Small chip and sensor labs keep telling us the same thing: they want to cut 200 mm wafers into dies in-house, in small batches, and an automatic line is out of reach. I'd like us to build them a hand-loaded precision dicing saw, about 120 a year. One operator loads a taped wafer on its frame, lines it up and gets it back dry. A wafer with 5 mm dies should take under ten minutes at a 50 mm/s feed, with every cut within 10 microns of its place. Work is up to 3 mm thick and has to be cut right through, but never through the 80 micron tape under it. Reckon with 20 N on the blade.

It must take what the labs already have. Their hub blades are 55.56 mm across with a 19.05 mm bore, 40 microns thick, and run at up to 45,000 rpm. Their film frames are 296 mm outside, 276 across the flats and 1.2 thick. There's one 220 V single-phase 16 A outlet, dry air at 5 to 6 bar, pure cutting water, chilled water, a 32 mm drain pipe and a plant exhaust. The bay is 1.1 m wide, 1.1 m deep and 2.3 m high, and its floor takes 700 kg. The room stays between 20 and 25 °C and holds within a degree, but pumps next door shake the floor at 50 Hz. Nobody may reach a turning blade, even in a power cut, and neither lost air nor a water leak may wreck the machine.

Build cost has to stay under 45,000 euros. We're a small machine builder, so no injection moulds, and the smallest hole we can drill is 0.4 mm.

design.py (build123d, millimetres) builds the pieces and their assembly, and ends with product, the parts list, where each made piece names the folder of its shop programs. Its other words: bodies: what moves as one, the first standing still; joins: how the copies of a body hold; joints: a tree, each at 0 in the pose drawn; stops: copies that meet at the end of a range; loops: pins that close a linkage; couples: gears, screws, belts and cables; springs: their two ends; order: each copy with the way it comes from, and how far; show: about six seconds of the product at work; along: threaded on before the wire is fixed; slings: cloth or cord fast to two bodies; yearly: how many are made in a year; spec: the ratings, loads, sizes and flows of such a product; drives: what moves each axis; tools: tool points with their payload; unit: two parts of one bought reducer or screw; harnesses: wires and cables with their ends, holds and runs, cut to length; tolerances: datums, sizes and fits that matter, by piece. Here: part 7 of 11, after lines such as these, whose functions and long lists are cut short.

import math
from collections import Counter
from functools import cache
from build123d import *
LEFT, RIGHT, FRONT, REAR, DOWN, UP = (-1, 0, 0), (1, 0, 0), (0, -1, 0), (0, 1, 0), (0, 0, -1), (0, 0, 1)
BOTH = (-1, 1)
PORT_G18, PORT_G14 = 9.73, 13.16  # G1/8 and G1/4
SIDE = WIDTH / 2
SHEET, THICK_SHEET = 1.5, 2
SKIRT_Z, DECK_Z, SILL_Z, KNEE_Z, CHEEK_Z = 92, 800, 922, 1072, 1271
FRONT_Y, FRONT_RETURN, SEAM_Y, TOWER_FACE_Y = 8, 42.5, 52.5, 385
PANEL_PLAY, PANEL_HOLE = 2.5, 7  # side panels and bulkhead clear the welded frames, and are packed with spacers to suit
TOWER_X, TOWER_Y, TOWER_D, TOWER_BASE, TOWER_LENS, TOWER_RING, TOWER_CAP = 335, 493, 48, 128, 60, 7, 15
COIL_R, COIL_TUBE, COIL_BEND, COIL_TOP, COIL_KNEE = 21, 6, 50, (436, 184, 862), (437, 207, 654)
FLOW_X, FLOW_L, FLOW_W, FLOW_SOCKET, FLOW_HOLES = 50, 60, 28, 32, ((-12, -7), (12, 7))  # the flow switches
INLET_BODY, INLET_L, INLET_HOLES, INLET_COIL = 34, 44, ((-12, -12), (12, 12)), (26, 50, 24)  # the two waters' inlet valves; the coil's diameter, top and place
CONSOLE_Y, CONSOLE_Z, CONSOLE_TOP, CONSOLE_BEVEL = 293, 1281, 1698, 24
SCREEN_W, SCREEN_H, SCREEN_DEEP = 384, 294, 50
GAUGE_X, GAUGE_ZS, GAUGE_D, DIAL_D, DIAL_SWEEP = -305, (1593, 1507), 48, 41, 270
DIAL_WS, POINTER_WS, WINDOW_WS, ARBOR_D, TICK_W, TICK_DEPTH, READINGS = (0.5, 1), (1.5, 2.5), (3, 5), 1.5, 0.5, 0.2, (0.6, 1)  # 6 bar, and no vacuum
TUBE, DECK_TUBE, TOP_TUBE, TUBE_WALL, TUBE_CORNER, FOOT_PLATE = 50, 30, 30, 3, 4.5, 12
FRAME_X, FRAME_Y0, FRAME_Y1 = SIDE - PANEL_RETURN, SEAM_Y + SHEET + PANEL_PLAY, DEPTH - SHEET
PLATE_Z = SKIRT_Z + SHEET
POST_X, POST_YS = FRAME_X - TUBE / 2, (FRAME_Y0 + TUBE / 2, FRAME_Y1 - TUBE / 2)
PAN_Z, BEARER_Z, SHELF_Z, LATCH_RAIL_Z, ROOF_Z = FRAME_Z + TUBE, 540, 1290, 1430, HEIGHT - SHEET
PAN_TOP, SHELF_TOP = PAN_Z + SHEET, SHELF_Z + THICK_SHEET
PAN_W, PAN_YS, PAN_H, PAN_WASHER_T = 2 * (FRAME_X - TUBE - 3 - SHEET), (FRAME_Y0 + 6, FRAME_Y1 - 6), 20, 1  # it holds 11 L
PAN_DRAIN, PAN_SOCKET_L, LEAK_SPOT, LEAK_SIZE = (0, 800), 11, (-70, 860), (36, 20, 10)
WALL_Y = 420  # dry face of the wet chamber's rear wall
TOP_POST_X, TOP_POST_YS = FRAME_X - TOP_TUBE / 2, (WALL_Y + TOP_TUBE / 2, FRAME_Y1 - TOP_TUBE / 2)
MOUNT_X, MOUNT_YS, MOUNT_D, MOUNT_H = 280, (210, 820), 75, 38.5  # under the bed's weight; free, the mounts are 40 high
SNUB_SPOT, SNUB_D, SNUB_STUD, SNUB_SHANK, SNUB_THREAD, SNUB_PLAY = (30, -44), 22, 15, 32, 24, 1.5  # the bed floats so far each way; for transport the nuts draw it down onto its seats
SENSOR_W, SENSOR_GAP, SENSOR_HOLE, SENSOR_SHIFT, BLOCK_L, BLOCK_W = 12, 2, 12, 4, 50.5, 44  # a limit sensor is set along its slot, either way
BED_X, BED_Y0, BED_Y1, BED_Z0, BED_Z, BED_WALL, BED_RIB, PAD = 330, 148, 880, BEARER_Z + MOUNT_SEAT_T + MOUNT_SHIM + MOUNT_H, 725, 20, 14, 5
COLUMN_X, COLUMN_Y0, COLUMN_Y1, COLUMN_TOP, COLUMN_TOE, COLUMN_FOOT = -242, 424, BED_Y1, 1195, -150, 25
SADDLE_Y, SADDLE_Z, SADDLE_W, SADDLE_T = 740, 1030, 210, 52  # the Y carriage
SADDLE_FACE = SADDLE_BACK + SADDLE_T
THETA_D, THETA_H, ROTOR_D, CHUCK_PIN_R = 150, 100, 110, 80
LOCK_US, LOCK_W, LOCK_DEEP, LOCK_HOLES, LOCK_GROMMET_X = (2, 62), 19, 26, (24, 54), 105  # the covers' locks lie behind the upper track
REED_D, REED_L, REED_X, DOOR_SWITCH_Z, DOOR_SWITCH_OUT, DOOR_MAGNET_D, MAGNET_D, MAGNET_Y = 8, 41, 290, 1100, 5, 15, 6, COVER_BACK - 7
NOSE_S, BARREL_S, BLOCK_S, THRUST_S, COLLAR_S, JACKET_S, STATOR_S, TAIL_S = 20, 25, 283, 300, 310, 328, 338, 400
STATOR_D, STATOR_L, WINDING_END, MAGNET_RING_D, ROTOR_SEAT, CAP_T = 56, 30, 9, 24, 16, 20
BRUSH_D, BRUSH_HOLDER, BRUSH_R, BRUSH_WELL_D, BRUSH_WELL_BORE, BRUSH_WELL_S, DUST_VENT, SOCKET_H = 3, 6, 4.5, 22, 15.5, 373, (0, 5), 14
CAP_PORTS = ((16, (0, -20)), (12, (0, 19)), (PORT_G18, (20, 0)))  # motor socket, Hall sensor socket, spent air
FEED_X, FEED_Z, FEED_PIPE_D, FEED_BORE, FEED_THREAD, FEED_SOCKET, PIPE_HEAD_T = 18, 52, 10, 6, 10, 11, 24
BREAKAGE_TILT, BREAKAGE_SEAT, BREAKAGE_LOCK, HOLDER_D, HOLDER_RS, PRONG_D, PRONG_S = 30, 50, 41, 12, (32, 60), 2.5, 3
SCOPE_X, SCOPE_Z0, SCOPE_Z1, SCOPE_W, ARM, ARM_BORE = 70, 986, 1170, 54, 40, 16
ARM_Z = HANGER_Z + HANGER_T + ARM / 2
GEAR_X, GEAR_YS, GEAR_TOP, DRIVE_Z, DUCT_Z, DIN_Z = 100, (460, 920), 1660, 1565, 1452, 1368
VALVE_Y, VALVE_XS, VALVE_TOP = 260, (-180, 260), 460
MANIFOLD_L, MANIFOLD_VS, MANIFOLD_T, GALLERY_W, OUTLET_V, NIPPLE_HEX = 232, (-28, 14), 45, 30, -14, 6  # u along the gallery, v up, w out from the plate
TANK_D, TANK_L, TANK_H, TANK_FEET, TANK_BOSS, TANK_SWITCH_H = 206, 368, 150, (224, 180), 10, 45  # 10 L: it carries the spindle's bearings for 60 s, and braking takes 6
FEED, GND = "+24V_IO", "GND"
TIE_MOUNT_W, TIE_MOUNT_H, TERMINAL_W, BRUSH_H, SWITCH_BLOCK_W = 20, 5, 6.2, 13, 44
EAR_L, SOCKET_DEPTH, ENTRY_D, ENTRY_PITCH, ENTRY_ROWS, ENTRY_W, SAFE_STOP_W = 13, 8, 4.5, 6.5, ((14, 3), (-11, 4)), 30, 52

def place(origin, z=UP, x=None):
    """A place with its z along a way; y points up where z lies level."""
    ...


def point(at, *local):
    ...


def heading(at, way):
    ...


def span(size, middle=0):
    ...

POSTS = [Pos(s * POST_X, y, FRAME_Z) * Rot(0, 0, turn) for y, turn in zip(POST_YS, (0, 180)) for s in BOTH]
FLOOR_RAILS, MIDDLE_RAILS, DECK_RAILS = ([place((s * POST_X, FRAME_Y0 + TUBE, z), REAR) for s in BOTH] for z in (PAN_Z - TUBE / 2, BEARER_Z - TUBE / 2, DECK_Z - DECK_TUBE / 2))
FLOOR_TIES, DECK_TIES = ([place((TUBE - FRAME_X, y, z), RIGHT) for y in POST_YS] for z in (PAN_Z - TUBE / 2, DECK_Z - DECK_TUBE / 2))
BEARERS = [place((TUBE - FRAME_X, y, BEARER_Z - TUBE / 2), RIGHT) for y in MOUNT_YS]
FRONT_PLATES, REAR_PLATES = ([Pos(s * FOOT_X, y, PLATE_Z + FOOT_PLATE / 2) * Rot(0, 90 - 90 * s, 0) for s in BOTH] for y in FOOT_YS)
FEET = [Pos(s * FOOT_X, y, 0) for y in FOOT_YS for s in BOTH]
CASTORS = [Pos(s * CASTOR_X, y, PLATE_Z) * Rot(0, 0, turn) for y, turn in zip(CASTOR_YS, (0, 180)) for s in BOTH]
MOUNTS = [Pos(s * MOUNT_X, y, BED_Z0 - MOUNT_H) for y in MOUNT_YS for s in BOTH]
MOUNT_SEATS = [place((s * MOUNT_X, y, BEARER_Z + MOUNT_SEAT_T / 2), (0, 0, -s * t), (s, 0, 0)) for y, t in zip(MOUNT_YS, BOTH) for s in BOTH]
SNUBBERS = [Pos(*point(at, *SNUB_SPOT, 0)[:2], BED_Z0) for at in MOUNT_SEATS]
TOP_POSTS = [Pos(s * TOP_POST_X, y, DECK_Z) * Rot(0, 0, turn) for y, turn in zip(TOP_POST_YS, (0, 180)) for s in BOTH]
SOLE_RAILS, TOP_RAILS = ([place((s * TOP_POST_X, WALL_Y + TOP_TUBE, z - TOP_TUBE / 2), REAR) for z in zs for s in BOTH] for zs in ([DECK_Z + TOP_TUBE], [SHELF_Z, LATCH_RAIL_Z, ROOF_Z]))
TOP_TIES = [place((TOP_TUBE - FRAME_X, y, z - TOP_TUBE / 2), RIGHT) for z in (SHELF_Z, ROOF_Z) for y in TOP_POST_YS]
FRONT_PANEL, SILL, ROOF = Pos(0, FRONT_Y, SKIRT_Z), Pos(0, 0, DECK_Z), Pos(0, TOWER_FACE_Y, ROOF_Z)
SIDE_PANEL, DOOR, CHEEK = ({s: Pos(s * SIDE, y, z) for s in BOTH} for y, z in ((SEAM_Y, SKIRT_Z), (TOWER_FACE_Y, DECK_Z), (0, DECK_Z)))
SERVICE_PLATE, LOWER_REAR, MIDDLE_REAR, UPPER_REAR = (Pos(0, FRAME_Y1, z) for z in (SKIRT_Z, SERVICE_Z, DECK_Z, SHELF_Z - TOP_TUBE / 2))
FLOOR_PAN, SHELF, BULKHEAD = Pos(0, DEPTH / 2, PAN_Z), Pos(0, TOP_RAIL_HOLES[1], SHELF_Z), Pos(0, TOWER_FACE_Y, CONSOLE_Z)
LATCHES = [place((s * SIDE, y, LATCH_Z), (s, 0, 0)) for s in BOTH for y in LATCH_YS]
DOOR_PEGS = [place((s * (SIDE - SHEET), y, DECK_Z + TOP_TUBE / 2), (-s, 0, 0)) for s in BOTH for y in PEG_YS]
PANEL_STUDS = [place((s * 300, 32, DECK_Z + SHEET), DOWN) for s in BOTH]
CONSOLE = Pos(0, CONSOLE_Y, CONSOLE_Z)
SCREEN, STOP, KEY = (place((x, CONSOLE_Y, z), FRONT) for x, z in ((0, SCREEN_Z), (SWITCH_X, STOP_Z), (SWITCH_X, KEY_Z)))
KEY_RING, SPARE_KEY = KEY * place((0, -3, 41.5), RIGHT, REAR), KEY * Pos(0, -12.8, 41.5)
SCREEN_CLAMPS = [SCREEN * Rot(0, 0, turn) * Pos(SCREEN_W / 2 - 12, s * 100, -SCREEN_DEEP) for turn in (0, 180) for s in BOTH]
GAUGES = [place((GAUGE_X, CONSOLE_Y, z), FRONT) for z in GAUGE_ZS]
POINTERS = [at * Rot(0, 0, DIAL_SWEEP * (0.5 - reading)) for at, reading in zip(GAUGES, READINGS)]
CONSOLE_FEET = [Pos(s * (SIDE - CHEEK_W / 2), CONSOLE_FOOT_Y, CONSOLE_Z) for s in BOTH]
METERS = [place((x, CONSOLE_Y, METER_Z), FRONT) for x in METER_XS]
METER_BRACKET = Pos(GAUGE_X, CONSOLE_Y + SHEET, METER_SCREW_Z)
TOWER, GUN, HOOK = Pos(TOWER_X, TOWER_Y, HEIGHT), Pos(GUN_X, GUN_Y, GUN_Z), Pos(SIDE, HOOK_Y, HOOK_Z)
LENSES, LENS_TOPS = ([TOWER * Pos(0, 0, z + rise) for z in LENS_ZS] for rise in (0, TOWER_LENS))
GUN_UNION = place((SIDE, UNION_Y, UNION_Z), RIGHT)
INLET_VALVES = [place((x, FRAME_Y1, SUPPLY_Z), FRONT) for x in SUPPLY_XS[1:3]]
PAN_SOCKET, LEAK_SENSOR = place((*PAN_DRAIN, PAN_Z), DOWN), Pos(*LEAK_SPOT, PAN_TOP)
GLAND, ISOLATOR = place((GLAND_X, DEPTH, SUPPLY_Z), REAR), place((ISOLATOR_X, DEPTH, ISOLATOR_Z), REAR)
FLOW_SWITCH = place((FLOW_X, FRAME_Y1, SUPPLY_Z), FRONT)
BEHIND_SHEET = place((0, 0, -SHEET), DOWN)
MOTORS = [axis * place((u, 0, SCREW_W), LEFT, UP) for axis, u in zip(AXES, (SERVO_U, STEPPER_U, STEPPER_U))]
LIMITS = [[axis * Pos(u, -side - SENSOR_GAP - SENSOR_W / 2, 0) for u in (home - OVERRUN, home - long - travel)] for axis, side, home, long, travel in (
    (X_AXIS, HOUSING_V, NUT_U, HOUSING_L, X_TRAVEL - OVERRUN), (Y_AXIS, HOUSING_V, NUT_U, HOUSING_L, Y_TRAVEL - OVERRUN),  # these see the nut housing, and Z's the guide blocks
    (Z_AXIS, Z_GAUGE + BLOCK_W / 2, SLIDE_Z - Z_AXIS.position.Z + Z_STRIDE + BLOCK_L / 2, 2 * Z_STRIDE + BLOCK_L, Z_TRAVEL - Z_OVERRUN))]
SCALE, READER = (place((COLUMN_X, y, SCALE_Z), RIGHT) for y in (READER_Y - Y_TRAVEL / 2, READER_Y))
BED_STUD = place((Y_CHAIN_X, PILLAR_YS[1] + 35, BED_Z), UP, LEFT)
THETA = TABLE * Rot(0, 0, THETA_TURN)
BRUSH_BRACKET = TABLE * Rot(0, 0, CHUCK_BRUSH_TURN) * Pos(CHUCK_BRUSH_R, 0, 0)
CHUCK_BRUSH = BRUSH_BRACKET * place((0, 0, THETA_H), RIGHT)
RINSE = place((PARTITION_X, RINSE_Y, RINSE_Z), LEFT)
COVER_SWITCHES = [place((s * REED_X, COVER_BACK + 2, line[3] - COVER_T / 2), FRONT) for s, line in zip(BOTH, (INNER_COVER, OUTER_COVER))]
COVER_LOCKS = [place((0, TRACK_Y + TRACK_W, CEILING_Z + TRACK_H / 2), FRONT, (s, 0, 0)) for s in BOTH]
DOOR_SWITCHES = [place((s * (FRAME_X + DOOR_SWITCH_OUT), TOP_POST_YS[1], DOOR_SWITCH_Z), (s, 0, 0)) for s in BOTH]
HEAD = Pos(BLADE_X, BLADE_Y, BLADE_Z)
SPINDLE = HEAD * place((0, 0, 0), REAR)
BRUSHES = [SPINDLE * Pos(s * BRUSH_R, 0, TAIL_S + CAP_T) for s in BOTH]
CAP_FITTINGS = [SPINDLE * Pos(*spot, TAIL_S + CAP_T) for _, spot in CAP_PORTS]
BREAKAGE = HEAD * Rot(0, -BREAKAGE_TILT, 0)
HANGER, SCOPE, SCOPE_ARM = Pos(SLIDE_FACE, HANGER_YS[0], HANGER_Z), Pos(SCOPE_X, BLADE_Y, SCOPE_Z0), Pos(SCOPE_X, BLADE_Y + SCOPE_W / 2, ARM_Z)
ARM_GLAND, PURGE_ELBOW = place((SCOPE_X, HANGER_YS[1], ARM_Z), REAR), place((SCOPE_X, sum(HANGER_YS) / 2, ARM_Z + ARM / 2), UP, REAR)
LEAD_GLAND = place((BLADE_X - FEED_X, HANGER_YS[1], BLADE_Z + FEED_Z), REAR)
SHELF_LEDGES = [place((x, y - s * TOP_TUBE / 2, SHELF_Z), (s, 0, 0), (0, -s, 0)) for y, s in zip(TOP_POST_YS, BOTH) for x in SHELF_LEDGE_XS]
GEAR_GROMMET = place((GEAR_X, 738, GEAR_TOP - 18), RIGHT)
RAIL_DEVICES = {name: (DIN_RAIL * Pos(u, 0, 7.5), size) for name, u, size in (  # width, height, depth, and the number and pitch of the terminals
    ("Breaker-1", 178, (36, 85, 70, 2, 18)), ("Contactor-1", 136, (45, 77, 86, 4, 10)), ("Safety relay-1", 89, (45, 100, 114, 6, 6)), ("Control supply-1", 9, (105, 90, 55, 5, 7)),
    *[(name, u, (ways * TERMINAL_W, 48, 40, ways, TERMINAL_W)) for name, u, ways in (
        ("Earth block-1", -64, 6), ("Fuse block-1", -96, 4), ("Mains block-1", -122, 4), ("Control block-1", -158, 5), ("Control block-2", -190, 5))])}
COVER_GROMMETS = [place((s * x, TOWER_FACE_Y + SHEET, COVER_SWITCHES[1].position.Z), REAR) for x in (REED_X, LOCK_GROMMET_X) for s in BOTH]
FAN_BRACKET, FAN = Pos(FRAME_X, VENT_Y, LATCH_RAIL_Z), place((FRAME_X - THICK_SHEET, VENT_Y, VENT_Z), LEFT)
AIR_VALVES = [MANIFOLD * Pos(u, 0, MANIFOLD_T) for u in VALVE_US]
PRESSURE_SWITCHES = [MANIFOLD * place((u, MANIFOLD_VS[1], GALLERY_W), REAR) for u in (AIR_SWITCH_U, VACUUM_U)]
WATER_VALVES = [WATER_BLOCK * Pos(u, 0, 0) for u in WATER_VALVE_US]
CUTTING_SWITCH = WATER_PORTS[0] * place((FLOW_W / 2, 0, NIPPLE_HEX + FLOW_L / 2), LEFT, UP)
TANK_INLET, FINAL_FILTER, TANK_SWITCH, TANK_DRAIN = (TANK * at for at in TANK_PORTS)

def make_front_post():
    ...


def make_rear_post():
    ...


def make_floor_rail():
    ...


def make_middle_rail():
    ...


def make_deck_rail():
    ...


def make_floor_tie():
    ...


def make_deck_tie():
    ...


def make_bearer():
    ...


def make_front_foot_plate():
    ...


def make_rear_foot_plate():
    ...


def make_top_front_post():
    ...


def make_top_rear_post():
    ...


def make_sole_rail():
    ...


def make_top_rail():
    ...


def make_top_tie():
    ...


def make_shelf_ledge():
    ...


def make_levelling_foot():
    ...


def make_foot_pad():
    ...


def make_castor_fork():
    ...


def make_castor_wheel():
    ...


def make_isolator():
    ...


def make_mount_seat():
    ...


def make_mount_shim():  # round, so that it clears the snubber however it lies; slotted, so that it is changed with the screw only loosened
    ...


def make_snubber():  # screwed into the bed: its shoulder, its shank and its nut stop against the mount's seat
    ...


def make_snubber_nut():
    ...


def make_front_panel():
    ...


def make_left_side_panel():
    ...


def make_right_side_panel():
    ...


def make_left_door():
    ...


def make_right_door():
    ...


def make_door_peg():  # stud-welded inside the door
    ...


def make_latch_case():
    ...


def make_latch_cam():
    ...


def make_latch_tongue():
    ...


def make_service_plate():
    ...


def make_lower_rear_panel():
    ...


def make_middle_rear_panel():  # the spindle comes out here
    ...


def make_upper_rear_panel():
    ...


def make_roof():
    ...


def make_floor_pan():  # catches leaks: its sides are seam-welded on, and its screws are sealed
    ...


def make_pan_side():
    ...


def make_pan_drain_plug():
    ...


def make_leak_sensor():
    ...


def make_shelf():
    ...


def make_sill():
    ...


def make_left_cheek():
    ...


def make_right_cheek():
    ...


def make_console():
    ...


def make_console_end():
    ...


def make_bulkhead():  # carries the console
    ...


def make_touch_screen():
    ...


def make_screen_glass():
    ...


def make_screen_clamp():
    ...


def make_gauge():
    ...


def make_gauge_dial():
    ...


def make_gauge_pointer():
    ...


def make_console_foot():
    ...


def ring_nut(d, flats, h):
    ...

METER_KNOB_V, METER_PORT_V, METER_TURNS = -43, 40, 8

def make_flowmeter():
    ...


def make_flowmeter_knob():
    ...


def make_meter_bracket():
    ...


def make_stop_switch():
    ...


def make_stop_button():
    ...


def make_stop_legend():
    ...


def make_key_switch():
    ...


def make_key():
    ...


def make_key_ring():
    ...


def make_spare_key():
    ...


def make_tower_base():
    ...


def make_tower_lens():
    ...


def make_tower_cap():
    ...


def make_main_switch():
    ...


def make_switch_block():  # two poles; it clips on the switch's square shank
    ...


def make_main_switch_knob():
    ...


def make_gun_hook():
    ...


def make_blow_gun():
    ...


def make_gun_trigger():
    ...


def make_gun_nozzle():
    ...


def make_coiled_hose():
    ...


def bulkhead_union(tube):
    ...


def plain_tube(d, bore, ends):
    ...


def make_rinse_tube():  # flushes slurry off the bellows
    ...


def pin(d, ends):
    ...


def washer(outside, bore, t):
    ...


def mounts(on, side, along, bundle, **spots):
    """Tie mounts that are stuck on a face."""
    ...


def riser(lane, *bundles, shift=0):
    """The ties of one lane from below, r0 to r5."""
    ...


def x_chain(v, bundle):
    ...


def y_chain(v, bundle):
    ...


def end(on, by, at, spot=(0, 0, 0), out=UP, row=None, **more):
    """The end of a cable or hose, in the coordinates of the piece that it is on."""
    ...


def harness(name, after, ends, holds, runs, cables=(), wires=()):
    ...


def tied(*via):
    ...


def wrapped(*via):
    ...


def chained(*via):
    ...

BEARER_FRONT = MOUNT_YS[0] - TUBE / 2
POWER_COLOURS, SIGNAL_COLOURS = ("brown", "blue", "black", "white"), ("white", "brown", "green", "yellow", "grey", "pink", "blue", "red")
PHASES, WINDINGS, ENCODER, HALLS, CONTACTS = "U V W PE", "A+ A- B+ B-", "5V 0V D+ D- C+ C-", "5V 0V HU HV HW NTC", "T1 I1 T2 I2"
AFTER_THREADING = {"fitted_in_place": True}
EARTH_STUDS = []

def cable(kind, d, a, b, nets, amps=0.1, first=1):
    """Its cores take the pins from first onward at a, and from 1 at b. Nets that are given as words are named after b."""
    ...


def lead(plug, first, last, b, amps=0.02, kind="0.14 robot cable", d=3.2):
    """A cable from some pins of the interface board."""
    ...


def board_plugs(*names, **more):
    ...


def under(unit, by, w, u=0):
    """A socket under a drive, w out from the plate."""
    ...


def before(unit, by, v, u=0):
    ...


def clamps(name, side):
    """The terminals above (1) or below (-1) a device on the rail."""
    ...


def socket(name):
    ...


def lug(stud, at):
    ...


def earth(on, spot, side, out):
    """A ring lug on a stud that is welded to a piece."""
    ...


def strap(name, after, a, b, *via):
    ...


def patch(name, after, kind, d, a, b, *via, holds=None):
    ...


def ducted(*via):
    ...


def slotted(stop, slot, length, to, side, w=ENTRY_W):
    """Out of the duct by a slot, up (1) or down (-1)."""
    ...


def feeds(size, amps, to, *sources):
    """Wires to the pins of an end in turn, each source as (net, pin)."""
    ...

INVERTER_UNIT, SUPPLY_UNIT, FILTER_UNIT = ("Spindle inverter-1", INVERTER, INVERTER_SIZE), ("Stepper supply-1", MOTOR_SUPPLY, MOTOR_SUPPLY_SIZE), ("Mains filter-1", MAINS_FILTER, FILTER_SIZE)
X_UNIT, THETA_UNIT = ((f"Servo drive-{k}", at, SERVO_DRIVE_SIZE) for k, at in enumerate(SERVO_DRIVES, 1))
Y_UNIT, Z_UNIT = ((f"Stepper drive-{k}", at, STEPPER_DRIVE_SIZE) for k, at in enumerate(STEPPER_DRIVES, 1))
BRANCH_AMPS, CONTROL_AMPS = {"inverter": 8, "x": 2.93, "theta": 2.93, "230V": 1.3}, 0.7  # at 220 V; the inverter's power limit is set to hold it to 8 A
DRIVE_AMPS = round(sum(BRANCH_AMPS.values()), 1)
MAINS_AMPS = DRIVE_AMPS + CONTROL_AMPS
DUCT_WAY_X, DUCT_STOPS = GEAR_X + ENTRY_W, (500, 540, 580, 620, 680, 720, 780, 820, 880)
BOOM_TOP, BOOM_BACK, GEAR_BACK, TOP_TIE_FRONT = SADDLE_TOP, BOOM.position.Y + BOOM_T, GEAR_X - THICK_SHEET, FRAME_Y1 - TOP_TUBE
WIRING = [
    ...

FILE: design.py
    *[harness(f"{name} leads", "Spindle end cap-1",  # the stator's leads are drawn through the end cap and soldered to the sockets, whose loose shells then screw in
              {"stator": end("Spindle stator-1", "lead", SPINDLE, (*spot, STATOR_S + STATOR_L + WINDING_END), row=RIGHT, pitch=pitch),
               "socket": end(f"{name} socket-1", "solder", at, (0, 0, -2), DOWN, RIGHT, pitch=pitch)}, {},
              [["stator", 86, point(SPINDLE * Rot(0, 0, 75), *spot, TAIL_S - 11), "socket"]],  # the slack lies round the brush well
              wires=[[net if net == "PE" else f"{to} {net}", f"stator.{k}", f"socket.{k}", f"{size} PTFE {'green-yellow' if net == 'PE' else colour}", amps * (net != "PE")]
                     for k, (net, colour) in enumerate(zip(nets.split(), colours), 1)])
      for (name, to, nets, size, colours, amps, pitch), (_, spot), at in zip((("Motor", "spindle", PHASES, "1.5 mm2", ("brown", "black", "grey"), 6, 3.2),
                                                                            ("Hall", "halls", HALLS, "AWG26", SIGNAL_COLOURS, 0.1, 1.3)), CAP_PORTS, CAP_FITTINGS)],
    harness("Gear plate", "@console",
            {"breaker": clamps("Breaker-1", 1), "contactor": clamps("Contactor-1", 1), "relay": clamps("Safety relay-1", 1), "supply": clamps("Control supply-1", 1),
             **{name: clamps(block, 1) for name, block in zip(("earth", "live", "neutral", "plus", "minus"), list(RAIL_DEVICES)[4:])},
             **{name: under(unit, "ferrule", ENTRY_W, u) | {"row": REAR, "pitch": ENTRY_PITCH}
                for unit, names in ((FILTER_UNIT, ("line", "load")), (SUPPLY_UNIT, ("230V", "48V"))) for name, (u, _) in zip(names, ENTRY_ROWS)},
             "inverter": under(INVERTER_UNIT, "pluggable 5.08 3", 30, 5), "x": under(X_UNIT, "pluggable 5.08 3", 30), "theta": under(THETA_UNIT, "pluggable 5.08 3", 30),
             "y": under(Y_UNIT, "pluggable 5.08 2", 30), "z": under(Z_UNIT, "pluggable 5.08 2", 30), "computer": socket("power"), **board_plugs("J1"),
             "screen": end("Touch screen-1", "pluggable 5.08 2", SCREEN, (0, -60, -SCREEN_DEEP), DOWN, RIGHT)},
            {**{f"d{y}": {"at": (DUCT_WAY_X, y, DUCT_Z), "along": REAR} for y in DUCT_STOPS}, **mounts("Gear plate-1", FRONT, RIGHT, 8, a=(GEAR_X - 25, GEAR_YS[0], DUCT_Z)),
             **mounts("Gear plate-1", LEFT, REAR, 6, b=(GEAR_BACK, 570, 1600), c=(GEAR_BACK, 690, 1600))},
            [ducted(*[word for a, b in zip(DUCT_STOPS, DUCT_STOPS[1:]) for word in (f"d{a}", b - a)], "d880"),
             slotted(880, 890, 72, "line", 1), slotted(880, 870, 72, "load", 1), slotted(820, 830, 47, "230V", 1), slotted(820, 810, 48, "48V", 1), slotted(780, 770, 65, "z", 1),
             slotted(720, 710, 64, "y", 1), slotted(680, 670, 40, "theta", 1), slotted(620, 610, 39, "x", 1), slotted(540, 530, 51, "inverter", 1),
             slotted(880, 870, 44, "breaker", -1), slotted(820, 830, 48, "contactor", -1), slotted(780, 770, 42, "relay", -1), slotted(680, 690, 44, "supply", -1),
             slotted(620, 630, 61, "earth", -1), slotted(580, 590, 62, "live", -1), slotted(580, 570, 62, "neutral", -1), slotted(540, 530, 62, "plus", -1), slotted(500, 510, 63, "minus", -1),
             tied("d500", 105, (120, 450, DUCT_Z), "a", 240, (35, 490, 1520), "b", 120, "c", 135, (45, 755, 1590), "J1"), tied("a", 150, "screen"), tied("a", 280, "computer")],
            wires=[*feeds(4, MAINS_AMPS, "line", ("L2", "breaker.1"), ("N2", "breaker.2"), ("PE", "earth.1")), *feeds(4, DRIVE_AMPS, "contactor", ("L3", "load.1"), ("N3", "load.2")),
                   *feeds(4, CONTROL_AMPS, "supply", ("L3", "load.3"), ("N3", "load.4"), ("PE", "earth.2")),
                   *[wire for k, (to, amps) in enumerate(BRANCH_AMPS.items(), 1)
                     for wire in feeds(1.5, amps, to, ("L4", f"live.{k}"), ("N4", f"neutral.{k}"), ("PE", f"earth.{k + 2}"))],
                   *[wire for k, to in enumerate("yz", 1) for wire in feeds(0.75, 2.5, to, ("+48V", f"48V.{k}"), ("-48V", f"48V.{k + 2}"))],
                   *feeds(1.5, 5.9, "plus", ("+24V", "supply.4")), *feeds(1.5, 5.9, "minus", (GND, "supply.5")),
                   *[wire for k, (to, amps) in enumerate((("relay", 1.2), ("computer", 1.9), ("screen", 1), ("J1", 1.8)), 2) for wire in feeds(0.75, amps, to, ("+24V", f"plus.{k}"), (GND, f"minus.{k}"))],
                   *[[net, f"relay.{k}", pin, "0.75 mm2 blue", 0.6] for k, (net, pin) in enumerate((("COIL+", "contactor.3"), ("COIL-", "contactor.4"), (FEED, "J1.3"), ("SAFE", "J1.4")), 3)]]),
    harness("Drives", "@switchgear",
            {"inverter": under(INVERTER_UNIT, "pluggable 5.08 4", 125, 10) | AFTER_THREADING, "inverter sense": under(INVERTER_UNIT, "Micro-Fit 2x3", 125, 38) | AFTER_THREADING,
             **{f"{a} {what}": under(unit, by, w) for a, unit in (("x", X_UNIT), ("theta", THETA_UNIT)) for what, by, w in (("drive", "pluggable 5.08 4", 145), ("sense", "Micro-Fit 2x3", 115))},
             **{f"{a} {what}": before(unit, by, v) for a, unit in (("y", Y_UNIT), ("z", Z_UNIT)) for what, by, v in (("drive", "pluggable 5.08 4", -30), ("sense", "Micro-Fit 2x3", -14))},
             "spindle": end("Motor socket-1", "M12 power 4", CAP_FITTINGS[0], (0, 0, SOCKET_H)), "halls": end("Hall socket-1", "M12 8", CAP_FITTINGS[1], (0, 0, SOCKET_H)),
             "chuck": end("Chuck brush-1", "lead", CHUCK_BRUSH, (0, 0, 6)), "ground": clamps("Control block-2", -1), "bond": clamps("Earth block-1", -1),
             "air": end("Bearing air switch-1", "lead", TANK_SWITCH, (10, 0, TANK_SWITCH_H - 12), RIGHT),
             "inverter enable": under(INVERTER_UNIT, "pluggable 3.81 4", 125, -18), "flow": end("Flow switch-1", "M8 4", FLOW_SWITCH, (0, FLOW_SOCKET, FLOW_W / 2), REAR),
             "x motor": end("X motor-1", "lead", MOTORS[0], (0, 44, -57.5), DOWN), "x encoder": end("X motor-1", "lead", MOTORS[0], (0, 35, -78.5), DOWN),
             **{f"theta {what}": end("Theta motor-1", "lead", THETA, (THETA_D / 2 + 14, v, 10), RIGHT) for what, v in (("motor", -4), ("encoder", 4))},
             **{f"{a.lower()} motor": end(f"{a} motor-1", "Micro-Fit 2x5", at, (0, 36, -68), REAR, RIGHT) for a, at in (("Y", MOTORS[1]), ("Z", MOTORS[2] * Rot(0, 0, 180)))}},
            {**mounts("Shelf-1", UP, REAR, 12, s1=(265, 630, SHELF_TOP)), **mounts("Shelf-1", UP, REAR, 19, s2=(275, 730, SHELF_TOP)), **mounts("Shelf-1", UP, REAR, 24, s3=(280, 805, SHELF_TOP)),
             **riser(2, 4, 19, 19, 19, 24, 24), **y_chain(24, 16), **x_chain(6, 11), **mounts("Top tie-2", FRONT, RIGHT, 10, t1=(120, TOP_TIE_FRONT, 1271), t2=(-140, TOP_TIE_FRONT, 1271)),
             **mounts("Chain boom-1", UP, RIGHT, 10, b1=(40, BOOM_BACK - 10, BOOM_TOP), b2=(-60, BOOM_BACK - 10, BOOM_TOP)),
             **mounts("Middle rail-2", UP, REAR, 15, m1=(POST_X, 770, BEARER_Z), m2=(POST_X, 590, BEARER_Z), m3=(POST_X, 410, BEARER_Z)), **mounts("Middle rail-2", UP, REAR, 10, m4=(POST_X, 260, BEARER_Z)),
             **mounts("Bearer-1", FRONT, RIGHT, 10, f1=(230, BEARER_FRONT, 526), f2=(40, BEARER_FRONT, 526)),
             **mounts("Bearer-2", DOWN, RIGHT, 4, a1=(140, MOUNT_YS[1], BEARER_Z - TUBE), a2=(-40, MOUNT_YS[1], BEARER_Z - TUBE)),
             "c": mounts("Brush bracket-1", heading(BRUSH_BRACKET, RIGHT), UP, 3, c=point(BRUSH_BRACKET, 0, 0, 55))["c"] | {"after": "Chuck brush-1"}},

            [["inverter", 255, "s1"], ["inverter sense", 245, "s1"], ["inverter enable", 270, "s1"], ["r1", 161, "r0", 360, (230, 925, 400), (90, 940, 370), "flow"],
             ["r0", 215, (250, 860, 450), "a1", 180, "a2", 205, "air"], ["ground", 220, (190, 545, 1305), "s1"], ["ground", 170, (118, 560, 1300), "bond"],
             ["x out", 250, (165, 121, 772), (165, 148, 790), (235, 165, 790), (262, 182, 800), "c", 70, point(BRUSH_BRACKET, 26, 0, 85), "chuck"],
             ["x drive", 250, "s2"], ["x sense", 260, "s2"], ["theta drive", 225, "s2"], ["theta sense", 235, "s2"],
             ["y drive", 355, (265, 715, 1430), "s3"], ["y sense", 340, (275, 715, 1440), "s3"], ["z drive", 345, (265, 735, 1430), "s3"], ["z sense", 335, (275, 735, 1440), "s3"],
             tied("s1", 101, "s2", 76, "s3"), wrapped("s3", 180, (280, 875, 1280), "r5", 100, "r4"),
             tied("r4", 131, "r3", 130, "r2", 170, "r1", 240, (345, 885, 585), "m1", 180, "m2", 180, "m3", 151, "m4", 280, (362, 170, 548), (315, 132, 522), "f1", 190, "f2", 205, (-45, 146, 562), "x in"),
             chained("x in", 470, "x out"), ["x out", 185, (135, 121, 778), (98, 155, 790), "theta motor"], ["x out", 170, (140, 123, 778), (106, 155, 790), "theta encoder"],
             ["m3", 290, (368, 310, 640), "x motor"], ["m3", 275, (362, 305, 640), "x encoder"],
             tied("s3", 240, (250, 885, 1278), "t1", 260, "t2", 265, (-240, 930, 1190), "y motor"), tied("r4", 320, (240, 865, 960), "y in"), chained("y in", 407, "y out"),
             tied("y out", 265, (184, 872, 1084), (160, 910, 1125), "b1", 100, "b2", 165, "z motor"),
             ["y out", 390, (110, 930, 1030), (10, 925, 985), "spindle"], ["y out", 365, (110, 920, 1050), (-10, 905, 1020), "halls"]],
            [cable("1.5 screened robot cable", 9, "inverter", "spindle", PHASES, 6), cable("0.14 screened robot cable", 5.5, "inverter sense", "halls", HALLS),
             cable("0.25 cable", 4, "inverter enable", "flow", "24V CLOSED", 0.01), cable("0.25 cable", 4, "inverter enable", "air", "24V CLOSED", 0.01, first=3),
             *[cable("0.5 screened robot cable", 6.2, f"{a} drive", f"{a} motor", PHASES, 2.8) for a in ("x", "theta")],
             *[cable("0.14 screened robot cable", 5.2, f"{a} sense", f"{a} encoder", ENCODER) for a in ("x", "theta")],
             *[cable("0.5 screened robot cable", 6.2, f"{a} drive", f"{a} motor", WINDINGS, 3) for a in "yz"],
             *[cable("0.14 screened robot cable", 5.2, f"{a} motor", f"{a} sense", ENCODER, first=5) for a in "yz"]],
            [[GND, "ground.1", "chuck.1", "0.5 mm2 flex blue", 0.01], [f"{GND}>PE", "ground.2", "bond.1", "1.5 mm2 green-yellow"]]),
    harness("Signals", "Computer-1",
            {**board_plugs("J3", "J4", "J5", "J6", "J8", **AFTER_THREADING), "scale port": socket("scale"),
             **{f"limit{k}": end(f"Limit sensor-{k}", "lead", at, (22, 0, SENSOR_W / 2), RIGHT) for k, at in enumerate(sum(LIMITS, []), 1)},
             **{f"air{k}": end(f"Air valve-{k}", "lead", at, (0, OUTLET_V / 2 + 10, 40), REAR) for k, at in enumerate(AIR_VALVES, 1)},
             **{f"water{k}": end(f"Water valve-{k}", "lead", at, (0, -OUTLET_V / 2, 56)) for k, at in enumerate(WATER_VALVES, 1)},
             **{f"inlet{k}": end(f"Inlet valve-{k}", "lead", at, (0, *INLET_COIL[1:]), REAR) for k, at in enumerate(INLET_VALVES, 1)},
             "leak": end("Leak sensor-1", "lead", LEAK_SENSOR, (LEAK_SIZE[0] / 2, 0, LEAK_SIZE[2] / 2), RIGHT), "flow": end("Flow switch-2", "M8 4", CUTTING_SWITCH, (0, FLOW_SOCKET, FLOW_W / 2), REAR),
             **{name: end(copy, "lead", at, (0, 0, 40)) for name, copy, at in zip(("pressure", "vacuum"), ("Air pressure switch-1", "Vacuum switch-1"), PRESSURE_SWITCHES)},
             "brake": end("Z motor-1", "lead", MOTORS[2], (26, 0, -90), RIGHT), "reader": end("Scale reader-1", "lead", READER, (28, -9, 9), RIGHT),
             **{f"brush{k}": end(f"Brush-{k}", "spade 4.8", at, (0, 0, BRUSH_H)) for k, at in enumerate(BRUSHES, 1)},
             **{name: end(f"Blade sensor {name}-1", "solder", BREAKAGE, (0, s * PRONG_S, HOLDER_RS[1]), row=RIGHT, pitch=1.3) for name, s in (("emitter", 1), ("receiver", -1))}},
            {**mounts("Shelf-1", UP, REAR, 19, s1=(-10, 800, SHELF_TOP)), **mounts("Shelf-1", DOWN, RIGHT, 21, s2=(130, 885, SHELF_Z)), **mounts("Shelf-1", DOWN, RIGHT, 5, s3=(-200, 890, SHELF_Z)),
             **riser(1, 12, 13.5, 13.5, 14.5, 18, 18, shift=-4), **y_chain(0, 11), **mounts("Y base-1", RIGHT, REAR, 5, c1=(COLUMN_X, 865, 981), c2=(COLUMN_X, 660, 981)),
             **mounts("Deck rail-2", DOWN, REAR, 5, **{f"k{n}": (POST_X, y, DECK_Z - DECK_TUBE) for n, y in enumerate((700, 490, 280), 1)}),
             **mounts("X base-1", UP, RIGHT, 5, **{f"e{n}": (x, 194, BED_Z) for n, x in enumerate((300, 55, -70, -190), 1)}),
             **mounts("Top rear post-1", FRONT, UP, 5, p=(-TOP_POST_X, TOP_TIE_FRONT, 1150)),
             **mounts("Middle rail-2", DOWN, REAR, 12, **{f"m{n}": (POST_X, y, BEARER_Z - TUBE) for n, y in enumerate((740, 570, 400), 1)}),
             **mounts("Valve plate-1", FRONT, RIGHT, 9, v1=(215, VALVE_Y, 445)), **mounts("Valve plate-1", REAR, RIGHT, 7, v2=(130, VALVE_Y + THICK_SHEET, 325)),
             **mounts("Bearer-2", REAR, RIGHT, 7, **{f"w{n}": (x, MOUNT_YS[1] + TUBE / 2, BEARER_Z - TUBE / 2) for n, x in enumerate((110, -50), 1)}),
             **mounts("Chain boom-1", REAR, RIGHT, 9, b1=(30, BOOM_BACK, BOOM_TOP - 20), b2=(-110, BOOM_BACK, BOOM_TOP - 20)),
             **mounts("Y carriage-1", RIGHT, UP, 5, b3=(SADDLE_FACE, SADDLE_Y + 95, SADDLE_Z + 20)),
             "pipe": {"by": "Lead gland-1", "at": point(LEAD_GLAND, 0, 0, 12), "along": REAR}, "head": {"at": point(HEAD, -FEED_X, NOSE_S + 4, FEED_Z), "along": REAR}},
            [tied("J3", 385, (0, 650, 1450), "s1"), tied("J4", 240, (10, 740, 1400), "s1"), tied("J5", 260, (10, 705, 1400), "s1"), tied("J6", 290, (10, 670, 1400), "s1"),
             tied("J8", 260, (10, 785, 1440), "s1"),
             tied("s1", 210, (10, 870, 1285), "s2"), wrapped("s2", 175, "r5", 100, "r4"), tied("r4", 131, "r3", 131, "r2", 170, "r1", 160, "r0", 245, (300, 860, 445), "m1", 170, "m2", 170, "m3", 275, (330, 265, 455), "v1"),
             ["scale port", 340, (-90, 890, 1325), (-10, 890, 1285), "s2"],
             ["v1", 240, (110, 190, 450), "air1"], ["v1", 220, (125, 190, 445), "air2"], ["v1", 195, (140, 190, 440), "air3"], ["v1", 170, (160, 200, 435), "air4"],
             ["v1", 255, (60, 245, 460), "pressure"], ["v1", 90, "vacuum"], tied("m3", 345, (250, 335, 370), "v2"), ["v2", 135, "water1"], ["v2", 95, "water2"],
             ["v2", 185, (50, 305, 345), "flow"], tied("r1", 255, (225, 862, 570), "w1", 160, "w2"), ["w2", 315, (-160, 900, 430), "inlet1"], ["w2", 285, (-115, 895, 430), "inlet2"],
             ["w2", 440, (-85, 865, 450), (-20, 885, 320), (-5, 885, 200), "leak"],
             tied("r3", 365, (290, 830, 800), (320, 770, 755), "k1", 210, "k2", 210, "k3", 125, "e1"), ["e1", 187, "limit1"],
             ["e1", 245, "e2", 125, "e3", 120, "e4", 80, "limit2"],
             tied("s1", 270, (-30, 875, 1283), "s3", 250, (-330, 905, 1230), "p", 270, (-300, 920, 1010), "c1"), ["c1", 90, "limit3"], ["c1", 205, "c2", 127, "limit4"],
             tied("r4", 315, (215, 865, 960), "y in"), chained("y in", 413, "y out"), tied("y out", 180, (125, 885, 1095), "b1", 140, "b2"),
             ["b2", 175, (-200, 890, 1140), "reader"], ["b2", 250, (-145, 850, 1185), (-105, 780, 1230), "brake"], ["b2", 125, (-150, 870, 1165), "limit5"],
             ["b2", 110, (-150, 860, 1090), "b3", 81, "limit6"],
             ["y out", 335, (90, 905, 1050), (-35, 860, 1000), "brush1"], ["y out", 355, (90, 908, 1050), (-45, 865, 1000), "brush2"],
             ["y out", 365, (80, 905, 1070), (-55, 850, 1055), "pipe", 410, "head", 63, point(HEAD, -26, 8, 64), "emitter"], ["head", 49, point(HEAD, -26, 4, 68), "receiver"]],
            [*[lead("J4", 3 * k + 1, 3 * k + 3, b) for k, b in enumerate(("limit1", "limit2", "pressure", "vacuum"))], *[lead("J4", 2 * k + 11, 2 * k + 12, f"water{k}", 0.25) for k in (1, 2)],
             *[lead("J5", 2 * k - 1, 2 * k, f"air{k}", 0.13) for k in range(1, 5)], lead("J6", 1, 2, "brake", 0.33), *[lead("J6", 3 * k - 6, 3 * k - 4, f"limit{k}") for k in range(3, 7)],
             lead("J3", 1, 2, "emitter", d=2.2), lead("J3", 3, 4, "receiver", d=2.2),
             lead("J8", 1, 3, "leak", 0.27), *[lead("J8", 2 * k + 2, 2 * k + 3, f"inlet{k}", 0.13) for k in (1, 2)], lead("J8", 8, 9, "flow"),
             cable("0.14 screened robot cable", 5.2, "scale port", "reader", ENCODER)],
            [[f"BRUSH{k}", f"J3.{k + 4}", f"brush{k}.1", "0.5 mm2 flex violet", 0.01] for k in (1, 2)]),
    harness("Microscope", "Computer-1",
            {**board_plugs("J7", **AFTER_THREADING), "port": socket("camera") | AFTER_THREADING,
             "camera": end("Camera-1", "lead", SCOPE, (0, 13, ARM_Z - SCOPE_Z0), REAR), "light": end("Ring light-1", "solder", SCOPE, (0, 11, 8), row=RIGHT, pitch=2, after="Microscope housing-1")},
            {**mounts("Shelf-1", UP, REAR, 3, s1=(20, 795, SHELF_TOP)), **mounts("Shelf-1", DOWN, RIGHT, 7, s2=(130, 855, SHELF_Z)), **riser(1, 0, 0, 0, 0, 7, 7, shift=9), **y_chain(11, 7),
             "gland": {"by": "Arm gland-1", "at": point(ARM_GLAND, 0, 0, 15), "along": REAR}, "scope": {"at": point(SCOPE_ARM, 0, 30, 0), "along": REAR}},
            [["J7", 405, (-10, 630, 1450), "s1", 170, (32, 850, 1285), "s2"], ["port", 295, (-75, 870, 1330), (0, 858, 1283), "s2"], tied("s2", 190, "r5", 100, "r4", 320, (228, 865, 960), "y in"),
             chained("y in", 416, "y out"), tied("y out", 245, (118, 895, 1070), "gland"), ["gland", 372, "scope", 44, "camera"], ["scope", 175, point(SCOPE, 14, 14, 92), point(SCOPE, 16, -10, 75), point(SCOPE, 15, 10, 50), point(SCOPE, 2, 14, 32), "light"]],
            [lead("J7", 1, 2, "light", 0.13, d=2.4), {"kind": "Cat6 robot cable", "d": 5, "from": "port", "to": "camera", "amps": 0.1}]),
    harness("Safety", "Door switch-2",
            {**{name: end("Safety relay-1", "pluggable 3.81 8", RAIL_DEVICES["Safety relay-1"][0], (0, v, 114), UP, RIGHT, keyed="coding pins", **AFTER_THREADING)
                for name, v in (("console", 19.5), ("covers", 6.5), ("locks", -6.5), ("doors", -19.5))},
             **{f"lock{k}": end(f"Cover lock-{k}", "lead", at, (LOCK_US[1], 0, -LOCK_DEEP / 2), RIGHT) for k, at in enumerate(COVER_LOCKS, 1)},
             "stop": end("Emergency stop switch-1", "ferrule", STOP, (0, 0, -47), DOWN, RIGHT, pitch=7), "key": end("Key switch-1", "ferrule", KEY, (0, 0, -47), DOWN, RIGHT, pitch=7),
             **{f"{what.lower()}{k}": end(f"{what} switch-{k}", "lead", at, (0, 0, -REED_L), DOWN) for what, places in (("Cover", COVER_SWITCHES), ("Door", DOOR_SWITCHES)) for k, at in enumerate(places, 1)}},
            {**mounts("Top rail-4", LEFT, REAR, 13, a=(FRAME_X - TOP_TUBE, 660, 1415), b=(FRAME_X - TOP_TUBE, 520, 1415)), **mounts("Shelf-1", UP, REAR, 7, c=(322, 805, SHELF_TOP)),
             **mounts("Bulkhead-1", LEFT, UP, 10, p=(FRAME_X - TOP_TUBE - PANEL_PLAY - SHEET, 410, 1350)),
             **mounts("Top tie-1", FRONT, RIGHT, 8, **{f"f{n}": (x, WALL_Y, 1275) for n, x in enumerate((220, 0, -220), 1)}),
             **mounts("Top tie-2", DOWN, RIGHT, 4, **{f"t{n}": (x, TOP_POST_YS[1], SHELF_Z - TOP_TUBE) for n, x in enumerate((130, -70, -270), 1)})},
            [tied("console", 180, "a", 140, "b"), tied("covers", 185, "a"), tied("locks", 185, "a"), ["b", 240, (310, 430, 1500), "stop"], ["b", 195, "key"], tied("b", 150, "p"),
             ["f2", 180, point(COVER_GROMMETS[2], 0, 0, -1), "lock1"], ["f1", 185, point(COVER_GROMMETS[3], 0, 0, -1), "lock2"],
             ["p", 175, (315, 410, 1290), "f1", 220, "f2", 220, "f3", 120, (-290, 385, 1267.5), "cover1"],
             ["p", 165, (335, 412, 1290), (300, 408, 1272), (290, 385, 1267.5), "cover2"], tied("doors", 160, (310, 750, 1330), "c"),
             ["c", 290, (322, 865, 1275), (344, 915, 1190), (328, 943, 1125), "door2"], ["c", 285, (300, 865, 1265), (190, 895, 1245), "t1", 200, "t2", 200, "t3", 195, (-325, 943, 1170), "door1"]],
            [cable("0.34 cable", 5, "console", "stop", CONTACTS), cable("0.34 cable", 5, "console", "key", "T1 ON T2 RESET", first=5),
             *[cable("0.14 cable", 4, "locks", f"lock{k}", "COIL+ COIL- T1 LOCKED", 0.25, 4 * k - 3) for k in (1, 2)],
             *[cable("0.14 cable", 4, f"{what}s", f"{what}{k}", CONTACTS, first=4 * k - 3) for what in ("cover", "door") for k in (1, 2)]]),
    harness("Tower and fan", "@fan", {**board_plugs("J2", **AFTER_THREADING), "tower": end("Tower base-1", "lead", TOWER, (0, 0, 20), DOWN), "fan": end("Fan-1", "lead", FAN, (-60, 35, 12), LEFT)},
            {"a": {"by": "Gear plate grommet-1", "at": point(GEAR_GROMMET, 0, 0, -1), "along": RIGHT}, **mounts("Top rail-6", LEFT, REAR, 5, b=(FRAME_X - TOP_TUBE, 780, 1683), c=(FRAME_X - TOP_TUBE, 600, 1683))},
            [tied("J2", 145, (35, 735, 1603), "a", 305, (200, 760, 1660), (310, 820, 1675), "b"), ["b", 140, "fan"], ["b", 180, "c", 215, (330, 520, 1630), "tower"]],
            [lead("J2", 1, 5, "tower", 0.2, "0.25 cable", 5), lead("J2", 6, 7, "fan", 0.17)]),
    patch("Board link", "Computer-1", "27x0.14 screened cable", 8, socket("lines"), board_plugs("J9")["J9"], 295),
    *[patch(f"Screen {name}", "@console", kind, d, socket(name), end("Touch screen-1", by, SCREEN, (u, -90, -SCREEN_DEEP), DOWN, RIGHT), 185)
      for name, kind, d, by, u in (("video", "HDMI cable", 6, "HDMI", -150), ("touch", "USB cable", 4, "USB-B", -115))],
    patch("Drive bus 1", "Computer-1", "Cat6 patch cable", 4, socket("bus"), before(INVERTER_UNIT, "RJ45", 28, -15), 160, "t1", 190, "t2", 415, (310, 470, 1480),
          holds=mounts("Top tie-1", UP, RIGHT, 4, t1=(-40, TOP_POST_YS[0], SHELF_Z), t2=(150, TOP_POST_YS[0], SHELF_Z))),
    patch("Drive bus 2", "@switchgear", "Cat6 patch cable", 4, before(INVERTER_UNIT, "RJ45", 28, 15), before(X_UNIT, "RJ45", 44), 110),
    patch("Drive bus 3", "@switchgear", "Cat6 patch cable", 4, before(X_UNIT, "RJ45", 24), before(THETA_UNIT, "RJ45", 44), 84),
    patch("Drive bus 4", "@switchgear", "Cat6 patch cable", 4, before(THETA_UNIT, "RJ45", 24), before(Y_UNIT, "RJ45", 32), 170),
    patch("Drive bus 5", "@switchgear", "Cat6 patch cable", 4, before(Y_UNIT, "RJ45", 16), before(Z_UNIT, "RJ45", 32), 81),
    strap("Top frame earth", "@console", earth("Gear plate-1", (GEAR_X - 25, GEAR_YS[1] - THICK_SHEET, 1350), FRONT, LEFT), earth("Top tie-2", (-60, TOP_POST_YS[1], SHELF_Z), UP, RIGHT), 135),
    strap("Console earth", "@console", earth("Console-1", (230, CONSOLE_Y + SHEET, 1350), REAR, UP), earth("Top tie-1", (230, TOP_POST_YS[0], SHELF_Z), UP, RIGHT), 195, (250, 385, 1370)),
    strap("Stand earth", "@console", earth("Top rear post-1", (TOP_TUBE - FRAME_X, TOP_POST_YS[1], 880), RIGHT, DOWN), earth("Deck tie-2", (-280, POST_YS[1], DECK_Z), UP, LEFT), 100),
    strap("Chamber earth", "@console", earth("Top front post-2", (FRAME_X - TOP_TUBE, TOP_POST_YS[0], 1020), LEFT, DOWN), earth("Rear wall-1", (290, WALL_Y, 950), REAR, RIGHT), 90),
    *[strap(f"{door} earth", f"@{door.lower()}", earth(f"Top rear post-{k}", (s * TOP_POST_X, TOP_TIE_FRONT, 1040), FRONT, DOWN), earth(f"{door}-1", (s * (SIDE - SHEET), 820, 1500), (-s, 0, 0), DOWN),
            760, (s * 380, 880, 930), (s * 394, 825, 1100)) for k, s, door in ((1, -1, "Left door"), (2, 1, "Right door"))],  # long enough for the door to stand on the floor
    strap("Bed earth", "@console", earth("Deck tie-2", (60, POST_YS[1], DECK_Z), UP, FRONT), lug("Bed earth stud-1", BED_STUD), 165),  # bridges the rubber mounts
    *[strap(f"{sheet} earth", "@console", earth(f"Rear post-{k}", (s * POST_X, FRAME_Y1 - TUBE, 380), FRONT, DOWN), earth(f"{sheet}-1", (s * (SIDE - SHEET), 820, 380), (-s, 0, 0), DOWN),
            210, (s * 380, 860, 290)) for k, s, sheet in ((1, -1, "Left side panel"), (2, 1, "Right side panel"))],
    *[strap(f"{sheet} earth", after, earth(post, (x, y, z), RIGHT, DOWN), earth(f"{sheet}-1", (x + reach, face, z), side, DOWN), long, (x + reach / 2, (y + face) / 2 - 4, z - drop))
      for sheet, after, post, x, y, z, face, side, reach, drop, long in (
          ("Front panel", "@front panel", "Front post-1", TUBE - FRAME_X, POST_YS[0], 350, FRONT_Y + SHEET, REAR, 80, 130, 295),
          ("Service plate", "@supplies", "Rear post-1", TUBE - FRAME_X, POST_YS[1] - 10, 285, FRAME_Y1, FRONT, 55, 80, 170),
          ("Lower rear panel", "@lower rear", "Rear post-1", TUBE - FRAME_X, POST_YS[1], 700, FRAME_Y1, FRONT, 80, 130, 285),
          ("Middle rear panel", "@middle rear", "Top rear post-1", TOP_TUBE - FRAME_X, TOP_POST_YS[1], 990, FRAME_Y1, FRONT, 55, 80, 170),
          ("Upper rear panel", "@upper rear", "Top rear post-1", TOP_TUBE - FRAME_X, TOP_POST_YS[1], 1560, FRAME_Y1, FRONT, 80, 130, 285))],
    strap("Roof earth", "@roof", earth("Top tie-4", (-200, TOP_TIE_FRONT, ROOF_Z - TOP_TUBE / 2), FRONT, DOWN), earth("Roof-1", (-200, 780, ROOF_Z), DOWN, REAR), 220, (-200, 880, 1610)),
]
EARTH_POINTS = [*EARTH_STUDS, ("X base-1", BED_STUD)]


def each(places, piece, shift=Location()):
    return [at * shift * piece for at in places]


if __name__ == "__main__":
    assembly = Compound(children=[
        *each(POSTS[:2], make_front_post()),  # Front post
        *each(POSTS[2:], make_rear_post()),  # Rear post
        *each(FLOOR_RAILS, make_floor_rail()),  # Floor rail
        *each(MIDDLE_RAILS, make_middle_rail()),  # Middle rail
        *each(DECK_RAILS, make_deck_rail()),  # Deck rail
        *each(FLOOR_TIES, make_floor_tie()),  # Floor tie
        *each(DECK_TIES, make_deck_tie()),  # Deck tie
        *each(BEARERS, make_bearer()),  # Bearer
        *each(FRONT_PLATES, make_front_foot_plate()),  # Front foot plate
        *each(REAR_PLATES, make_rear_foot_plate()),  # Rear foot plate
        *each(TOP_POSTS[:2], make_top_front_post()),  # Top front post
        *each(TOP_POSTS[2:], make_top_rear_post()),  # Top rear post
        *each(SOLE_RAILS, make_sole_rail()),  # Sole rail
        *each(TOP_RAILS, make_top_rail()),  # Top rail
        *each(TOP_TIES, make_top_tie()),  # Top tie
        *each(FEET, make_levelling_foot()),  # Levelling foot
        *each(FEET, make_foot_pad()),  # Foot pad
        *each(FEET, ring_nut(16, 24, 14.8), Pos(0, 0, PLATE_Z - 14.8)),  # Foot nut
        *each(CASTORS, make_castor_fork()),  # Castor fork
        *each(CASTORS, make_castor_wheel()),  # Castor wheel
        *each(MOUNTS, make_isolator()),  # Isolator
        *each(MOUNT_SEATS, make_mount_seat()),  # Mount seat
        *each(MOUNTS, make_mount_shim()),  # Mount shim
        *each(SNUBBERS, make_snubber()),  # Snubber
        *each(SNUBBERS, make_snubber_nut(), place((0, 0, BEARER_Z - SNUB_PLAY - BED_Z0), DOWN)),  # Snubber nut
        FRONT_PANEL * make_front_panel(),  # Front panel-1
        SIDE_PANEL[-1] * make_left_side_panel(),  # Left side panel-1
        SIDE_PANEL[1] * make_right_side_panel(),  # Right side panel-1
        DOOR[-1] * make_left_door(),  # Left door-1
        DOOR[1] * make_right_door(),  # Right door-1
        *each(DOOR_PEGS, make_door_peg()),  # Door peg
        *each(LATCHES, make_latch_case()),  # Latch case
        *each(LATCHES, make_latch_cam()),  # Latch cam
        *each(LATCHES, make_latch_tongue()),  # Latch tongue
        SERVICE_PLATE * make_service_plate(),  # Service plate-1
        LOWER_REAR * make_lower_rear_panel(),  # Lower rear panel-1
        MIDDLE_REAR * make_middle_rear_panel(),  # Middle rear panel-1
        UPPER_REAR * make_upper_rear_panel(),  # Upper rear panel-1
        ROOF * make_roof(),  # Roof-1
        FLOOR_PAN * make_floor_pan(),  # Floor pan-1
        *each([FLOOR_PAN * Pos(x, 0, 0) for x in span(PAN_W + SHEET)], make_pan_side()),  # Pan side
        PAN_SOCKET * washer(18.5, PORT_G14, PAN_SOCKET_L),  # Pan drain socket-1
        PAN_SOCKET * Pos(0, 0, PAN_SOCKET_L) * make_pan_drain_plug(),  # Pan drain plug-1
        LEAK_SENSOR * make_leak_sensor(),  # Leak sensor-1
        SHELF * make_shelf(),  # Shelf-1
        *each(SHELF_LEDGES, make_shelf_ledge()),  # Shelf ledge
        SILL * make_sill(),  # Sill-1
        CHEEK[-1] * make_left_cheek(),  # Left cheek-1
        CHEEK[1] * make_right_cheek(),  # Right cheek-1
        *each(PANEL_STUDS, pin(4, (0, 8))),  # Panel stud
        CONSOLE * make_console(),  # Console-1
        *each([CONSOLE * Pos(s * (SIDE - SHEET / 2), 0, 0) for s in BOTH], make_console_end()),  # Console end
        *each(CONSOLE_FEET, make_console_foot()),  # Console foot
        BULKHEAD * make_bulkhead(),  # Bulkhead-1
        SCREEN * make_touch_screen(),  # Touch screen-1
        SCREEN * make_screen_glass(),  # Screen glass-1
        *each(SCREEN_CLAMPS, make_screen_clamp()),  # Screen clamp
        GAUGES[0] * make_gauge(),  # Air gauge-1
        GAUGES[0] * make_gauge_dial(),  # Air gauge dial-1
        POINTERS[0] * make_gauge_pointer(),  # Air gauge pointer-1
        GAUGES[0] * pin(DIAL_D, WINDOW_WS),  # Air gauge window-1
        GAUGES[1] * make_gauge(),  # Vacuum gauge-1
        GAUGES[1] * make_gauge_dial(),  # Vacuum gauge dial-1
        POINTERS[1] * make_gauge_pointer(),  # Vacuum gauge pointer-1
        GAUGES[1] * pin(DIAL_D, WINDOW_WS),  # Vacuum gauge window-1
        *each(GAUGES, ring_nut(40, 46, 6), BEHIND_SHEET),  # Gauge nut
        *each(METERS, make_flowmeter()),  # Flowmeter
        *each(METERS, make_flowmeter_knob(), Pos(0, METER_KNOB_V, 0)),  # Flowmeter knob
        METER_BRACKET * make_meter_bracket(),  # Meter bracket-1
        STOP * make_stop_switch(),  # Emergency stop switch-1
        STOP * make_stop_button(),  # Emergency stop button-1
        STOP * make_stop_legend(),  # Stop legend-1
        KEY * make_key_switch(),  # Key switch-1
        KEY * make_key(),  # Key-1
        KEY_RING * make_key_ring(),  # Key ring-1
        SPARE_KEY * make_spare_key(),  # Spare key-1
        TOWER * make_tower_base(),  # Tower base-1
        LENSES[0] * make_tower_lens(),  # Green lens-1
        LENSES[1] * make_tower_lens(),  # Amber lens-1

        LENSES[2] * make_tower_lens(),  # Red lens-1
        *each(LENS_TOPS[:2], plain_tube(TOWER_D, 14, (0, TOWER_RING))),  # Tower ring
        LENS_TOPS[2] * make_tower_cap(),  # Tower cap-1
        ISOLATOR * make_main_switch(),  # Main switch-1
        ISOLATOR * make_main_switch_knob(),  # Main switch knob-1
        ISOLATOR * make_switch_block(),  # Switch block-1
        *each([STOP, KEY, TOWER, ISOLATOR], ring_nut(22, 27, 6), BEHIND_SHEET),  # Panel nut
        HOOK * make_gun_hook(),  # Gun hook-1
        GUN * make_blow_gun(),  # Blow gun-1
        GUN * make_gun_trigger(),  # Gun trigger-1
        GUN * make_gun_nozzle(),  # Gun nozzle-1
        GUN * make_coiled_hose(),  # Coiled hose-1
        *each([GUN_UNION, RINSE], bulkhead_union(COIL_TUBE)),  # Hose union
        RINSE * make_rinse_tube(),  # Rinse tube-1
